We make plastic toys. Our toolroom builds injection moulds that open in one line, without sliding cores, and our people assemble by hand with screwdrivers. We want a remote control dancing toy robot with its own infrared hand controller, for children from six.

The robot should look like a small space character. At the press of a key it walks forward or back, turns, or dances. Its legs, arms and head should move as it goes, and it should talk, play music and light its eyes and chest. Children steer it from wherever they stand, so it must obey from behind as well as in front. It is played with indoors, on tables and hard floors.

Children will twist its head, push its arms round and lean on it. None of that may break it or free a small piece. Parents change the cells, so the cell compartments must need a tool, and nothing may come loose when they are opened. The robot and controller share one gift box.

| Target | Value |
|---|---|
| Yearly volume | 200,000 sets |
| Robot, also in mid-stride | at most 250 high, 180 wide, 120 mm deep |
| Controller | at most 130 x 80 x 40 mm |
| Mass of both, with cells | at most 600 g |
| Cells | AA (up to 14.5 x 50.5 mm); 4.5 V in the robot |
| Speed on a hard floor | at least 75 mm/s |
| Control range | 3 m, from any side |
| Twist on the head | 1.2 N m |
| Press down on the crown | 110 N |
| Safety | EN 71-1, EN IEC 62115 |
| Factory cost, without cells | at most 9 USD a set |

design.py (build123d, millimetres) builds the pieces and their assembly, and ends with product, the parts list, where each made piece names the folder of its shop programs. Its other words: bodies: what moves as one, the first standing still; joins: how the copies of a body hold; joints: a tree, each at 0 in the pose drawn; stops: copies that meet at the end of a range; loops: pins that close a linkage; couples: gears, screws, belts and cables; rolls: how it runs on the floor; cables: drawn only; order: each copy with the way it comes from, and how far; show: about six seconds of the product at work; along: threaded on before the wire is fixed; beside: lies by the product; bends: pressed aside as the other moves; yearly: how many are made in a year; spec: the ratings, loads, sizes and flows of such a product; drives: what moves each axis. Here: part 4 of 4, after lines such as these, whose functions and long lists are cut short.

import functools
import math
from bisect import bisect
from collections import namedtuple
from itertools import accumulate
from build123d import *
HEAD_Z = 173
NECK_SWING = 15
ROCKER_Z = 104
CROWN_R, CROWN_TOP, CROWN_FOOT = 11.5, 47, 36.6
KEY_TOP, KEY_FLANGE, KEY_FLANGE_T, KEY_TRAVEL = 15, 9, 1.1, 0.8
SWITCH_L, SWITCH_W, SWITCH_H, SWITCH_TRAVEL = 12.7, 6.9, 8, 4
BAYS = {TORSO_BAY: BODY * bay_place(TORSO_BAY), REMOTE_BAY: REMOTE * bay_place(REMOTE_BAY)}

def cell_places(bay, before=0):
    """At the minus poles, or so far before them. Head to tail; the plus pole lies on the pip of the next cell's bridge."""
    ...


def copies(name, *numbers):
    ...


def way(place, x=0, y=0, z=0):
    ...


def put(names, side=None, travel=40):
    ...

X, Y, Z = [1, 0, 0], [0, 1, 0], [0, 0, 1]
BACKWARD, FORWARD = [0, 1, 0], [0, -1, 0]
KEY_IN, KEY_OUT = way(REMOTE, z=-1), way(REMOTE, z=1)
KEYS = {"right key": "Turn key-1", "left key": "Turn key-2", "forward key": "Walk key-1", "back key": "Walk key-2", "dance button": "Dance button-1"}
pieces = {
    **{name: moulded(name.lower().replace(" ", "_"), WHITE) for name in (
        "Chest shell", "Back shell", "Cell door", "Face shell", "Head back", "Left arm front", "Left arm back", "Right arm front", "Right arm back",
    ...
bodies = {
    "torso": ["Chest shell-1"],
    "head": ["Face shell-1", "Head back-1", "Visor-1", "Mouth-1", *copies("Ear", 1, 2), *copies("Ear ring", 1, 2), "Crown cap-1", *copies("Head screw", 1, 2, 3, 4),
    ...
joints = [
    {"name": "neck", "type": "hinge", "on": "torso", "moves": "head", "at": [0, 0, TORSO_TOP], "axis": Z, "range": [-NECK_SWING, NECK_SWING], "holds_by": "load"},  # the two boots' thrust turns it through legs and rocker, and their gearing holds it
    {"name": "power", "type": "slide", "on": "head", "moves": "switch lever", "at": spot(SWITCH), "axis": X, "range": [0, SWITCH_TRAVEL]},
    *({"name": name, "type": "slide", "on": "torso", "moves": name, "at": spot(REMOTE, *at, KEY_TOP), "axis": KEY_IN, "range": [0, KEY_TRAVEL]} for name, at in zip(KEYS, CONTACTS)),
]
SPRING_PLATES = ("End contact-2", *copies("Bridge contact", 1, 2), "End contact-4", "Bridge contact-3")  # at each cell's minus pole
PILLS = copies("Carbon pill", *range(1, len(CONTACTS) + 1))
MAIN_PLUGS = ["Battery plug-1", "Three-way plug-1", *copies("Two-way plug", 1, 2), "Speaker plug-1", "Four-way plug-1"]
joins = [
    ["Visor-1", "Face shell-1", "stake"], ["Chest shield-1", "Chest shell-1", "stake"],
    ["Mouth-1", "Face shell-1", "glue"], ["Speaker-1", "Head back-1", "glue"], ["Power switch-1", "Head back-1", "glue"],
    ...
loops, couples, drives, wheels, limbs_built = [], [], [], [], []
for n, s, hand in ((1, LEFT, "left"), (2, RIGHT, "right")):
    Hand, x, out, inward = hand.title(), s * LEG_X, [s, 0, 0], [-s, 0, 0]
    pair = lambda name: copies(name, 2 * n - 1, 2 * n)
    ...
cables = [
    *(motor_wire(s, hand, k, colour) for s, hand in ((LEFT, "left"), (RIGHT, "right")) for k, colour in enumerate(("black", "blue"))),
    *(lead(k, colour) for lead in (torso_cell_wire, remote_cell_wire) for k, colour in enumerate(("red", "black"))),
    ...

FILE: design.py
def swung_in(name, tilt, lift):
    """It comes tilted from behind, takes the rocker's ball in its fork, and swings about it into the chest."""
    a = math.radians(tilt)
    return {"put": [name], "turn": {"at": [0, 0, ROCKER_Z], "axis": X, "angle": tilt}, "path": [[0, round(-lift * math.sin(a), 2), round(lift * math.cos(a), 2)], [0, 90, 0]]}


order = [
    *limbs_built,
    {"group": "ear left", "steps": [put("Ear ring-1"), put("Ear-1", [-1, 0, 0], 20)]},
    {"group": "ear right", "steps": [put("Ear ring-2"), put("Ear-2", X, 20)]},
    {"group": "crown", "steps": [put("Crown cap-1"), put("Receiver-1", [0, 0, -1], 15)]},
    {"group": "head back", "steps": [put("Head back-1"), put("Speaker-1", FORWARD, 45), put(["Power switch-1", "Switch lever-1"], FORWARD, 45)]},
    {"group": "eye board", "steps": [put("Eye board-1"), put(["Four-way plug-2", "Three-way plug-2"], BACKWARD, 12)]},
    {"group": "head", "steps": [
        put("Face shell-1"), put("Visor-1", FORWARD), *(put(name, BACKWARD, 55) for name in (
            "Mouth-1", "@eye board", copies("Board screw", 3, 4), "@ear left", "@ear right", "@crown", "Rocker-1", "@head back", copies("Head screw", 1, 2, 3, 4)))]},
    {"group": "legs", "steps": [
        put("Hip pin-1"), put("@left leg", X, 45), put("@right leg", [-1, 0, 0], 45), put("Hip cap-1", X, 10), put("Hip cap-2", [-1, 0, 0], 10), put("Link pin-1", X, 90)]},
    {"group": "main board", "steps": [put("Main board-1"), put(MAIN_PLUGS, BACKWARD, 12)]},
    *({"group": f"sprung contact {n}", "steps": [put(plate), put(f"Contact spring-{n}", way(place, z=1), 10)]}
      for n, (plate, place) in enumerate(zip(SPRING_PLATES, (place for bay in BAYS for place in cell_places(bay))), 1)),
    {"group": "back", "steps": [put("Back shell-1"), *(put(name, BACKWARD, 25) for name in ("Door insert-1", "End contact-1", *(f"@sprung contact {n}" for n in (1, 2, 3))))]},
    {"group": "key mat", "steps": [put(PILLS), put("Key mat-1", KEY_OUT, 10)]},
    {"group": "controller board", "steps": [put("Controller board-1"), put(["Emitter-1", "Two-way plug-3"], KEY_IN, 12), put("Indicator-1", KEY_OUT, 10)]},
    {"group": "controller back", "steps": [put("Controller back-1"), *(put(name, KEY_IN, 25) for name in ("Door insert-2", "End contact-3", *(f"@sprung contact {n}" for n in (4, 5))))]},
    {"group": "controller", "steps": [
        put("Controller front-1"), put(["Right grip-1", "Left grip-1"], KEY_OUT, 20), *(put(name, KEY_IN, 30) for name in (
            list(KEYS.values()), "@key mat", "@controller board", copies("Board screw", 5, 6), copies("Side cap", 1, 2), "@controller back", copies("Controller screw", 1, 2, 3, 4),
            copies("Cell", 4, 5), "Screw retainer-2")),
        {"put": ["Controller door-1"], "path": [[0, 0, 2.5], [20 * v for v in KEY_IN]]}, put("Door screw-2", KEY_IN, 12)]},
    # The chest lies face down in a nest, which also bears head, hands and boots; each unit is laid into its seats, and its leads are plugged, before the back shuts them in.
    put("Chest shell-1"), put("Chest shield-1", FORWARD), put("@main board", BACKWARD), put(copies("Board screw", 1, 2), BACKWARD),
    put("@head", BACKWARD, 80), swung_in("@legs", 18, -6), swung_in("@left arm", -30, 6.5), swung_in("@right arm", -30, 6.5),

    put("@back", BACKWARD, 60), put(copies("Torso screw", 1, 2, 3, 4, 5), BACKWARD), put([*copies("Cell", 1, 2, 3), "Screw retainer-1"], BACKWARD, 25),
    {"put": ["Cell door-1"], "path": [[0, 0, 2.5], [0, 20, 0]]}, put("Door screw-1", BACKWARD, 12),
    put("@controller", Z, 30),
]

product = {
    "name": "Infrared walking and dancing toy robot with its controller",
    "yearly": 200000,
    "pieces": pieces,
    "bodies": bodies,
    "joins": joins,
    "joints": joints,
    "stops": [{"joint": "neck", "at": s * NECK_SWING, "between": ["Head back-1", "Back shell-1"]} for s in (1, -1)],
    "loops": loops,
    "couples": couples,
    "drives": drives,
    "bends": [["Key mat-1", copy] for copy in KEYS.values()],
    "rolls": {"along": FORWARD, "wheels": wheels},
    "beside": ["Controller front-1", "Controller back-1"],
    "cables": cables,
    "order": order,
    "show": [
        {"move": {"power": SWITCH_TRAVEL}, "light": True, "seconds": 0.4},
        {"move": {"forward key": KEY_TRAVEL, "neck": NECK_SWING, "roll": 20}, "seconds": 0.7},
        {"move": {"neck": -NECK_SWING, "roll": 60}, "seconds": 1},
        {"move": {"neck": NECK_SWING, "roll": 100}, "seconds": 1},
        {"move": {"forward key": 0, "back key": KEY_TRAVEL, "neck": -NECK_SWING, "roll": 60}, "seconds": 1},
        {"move": {"neck": NECK_SWING, "roll": 20}, "seconds": 1},
        {"move": {"back key": 0, "neck": 0, "roll": 0}, "seconds": 0.7},
    ],
    "spec": {
        "size": [None, None, HEAD_Z + CROWN_TOP],
        "grams": 456,  # estimated: robot with its cells 365, controller with its cells 91
        "volts": 4.5,  # the robot's; the controller runs on 3
        "loads": [{"joint": "neck", "newton_metres": 1.2}, {"on": "Crown cap-1", "newtons": 110, "way": [0, 0, -1]}],  # a hand's twist; the pressure that a toy must bear
    },
}
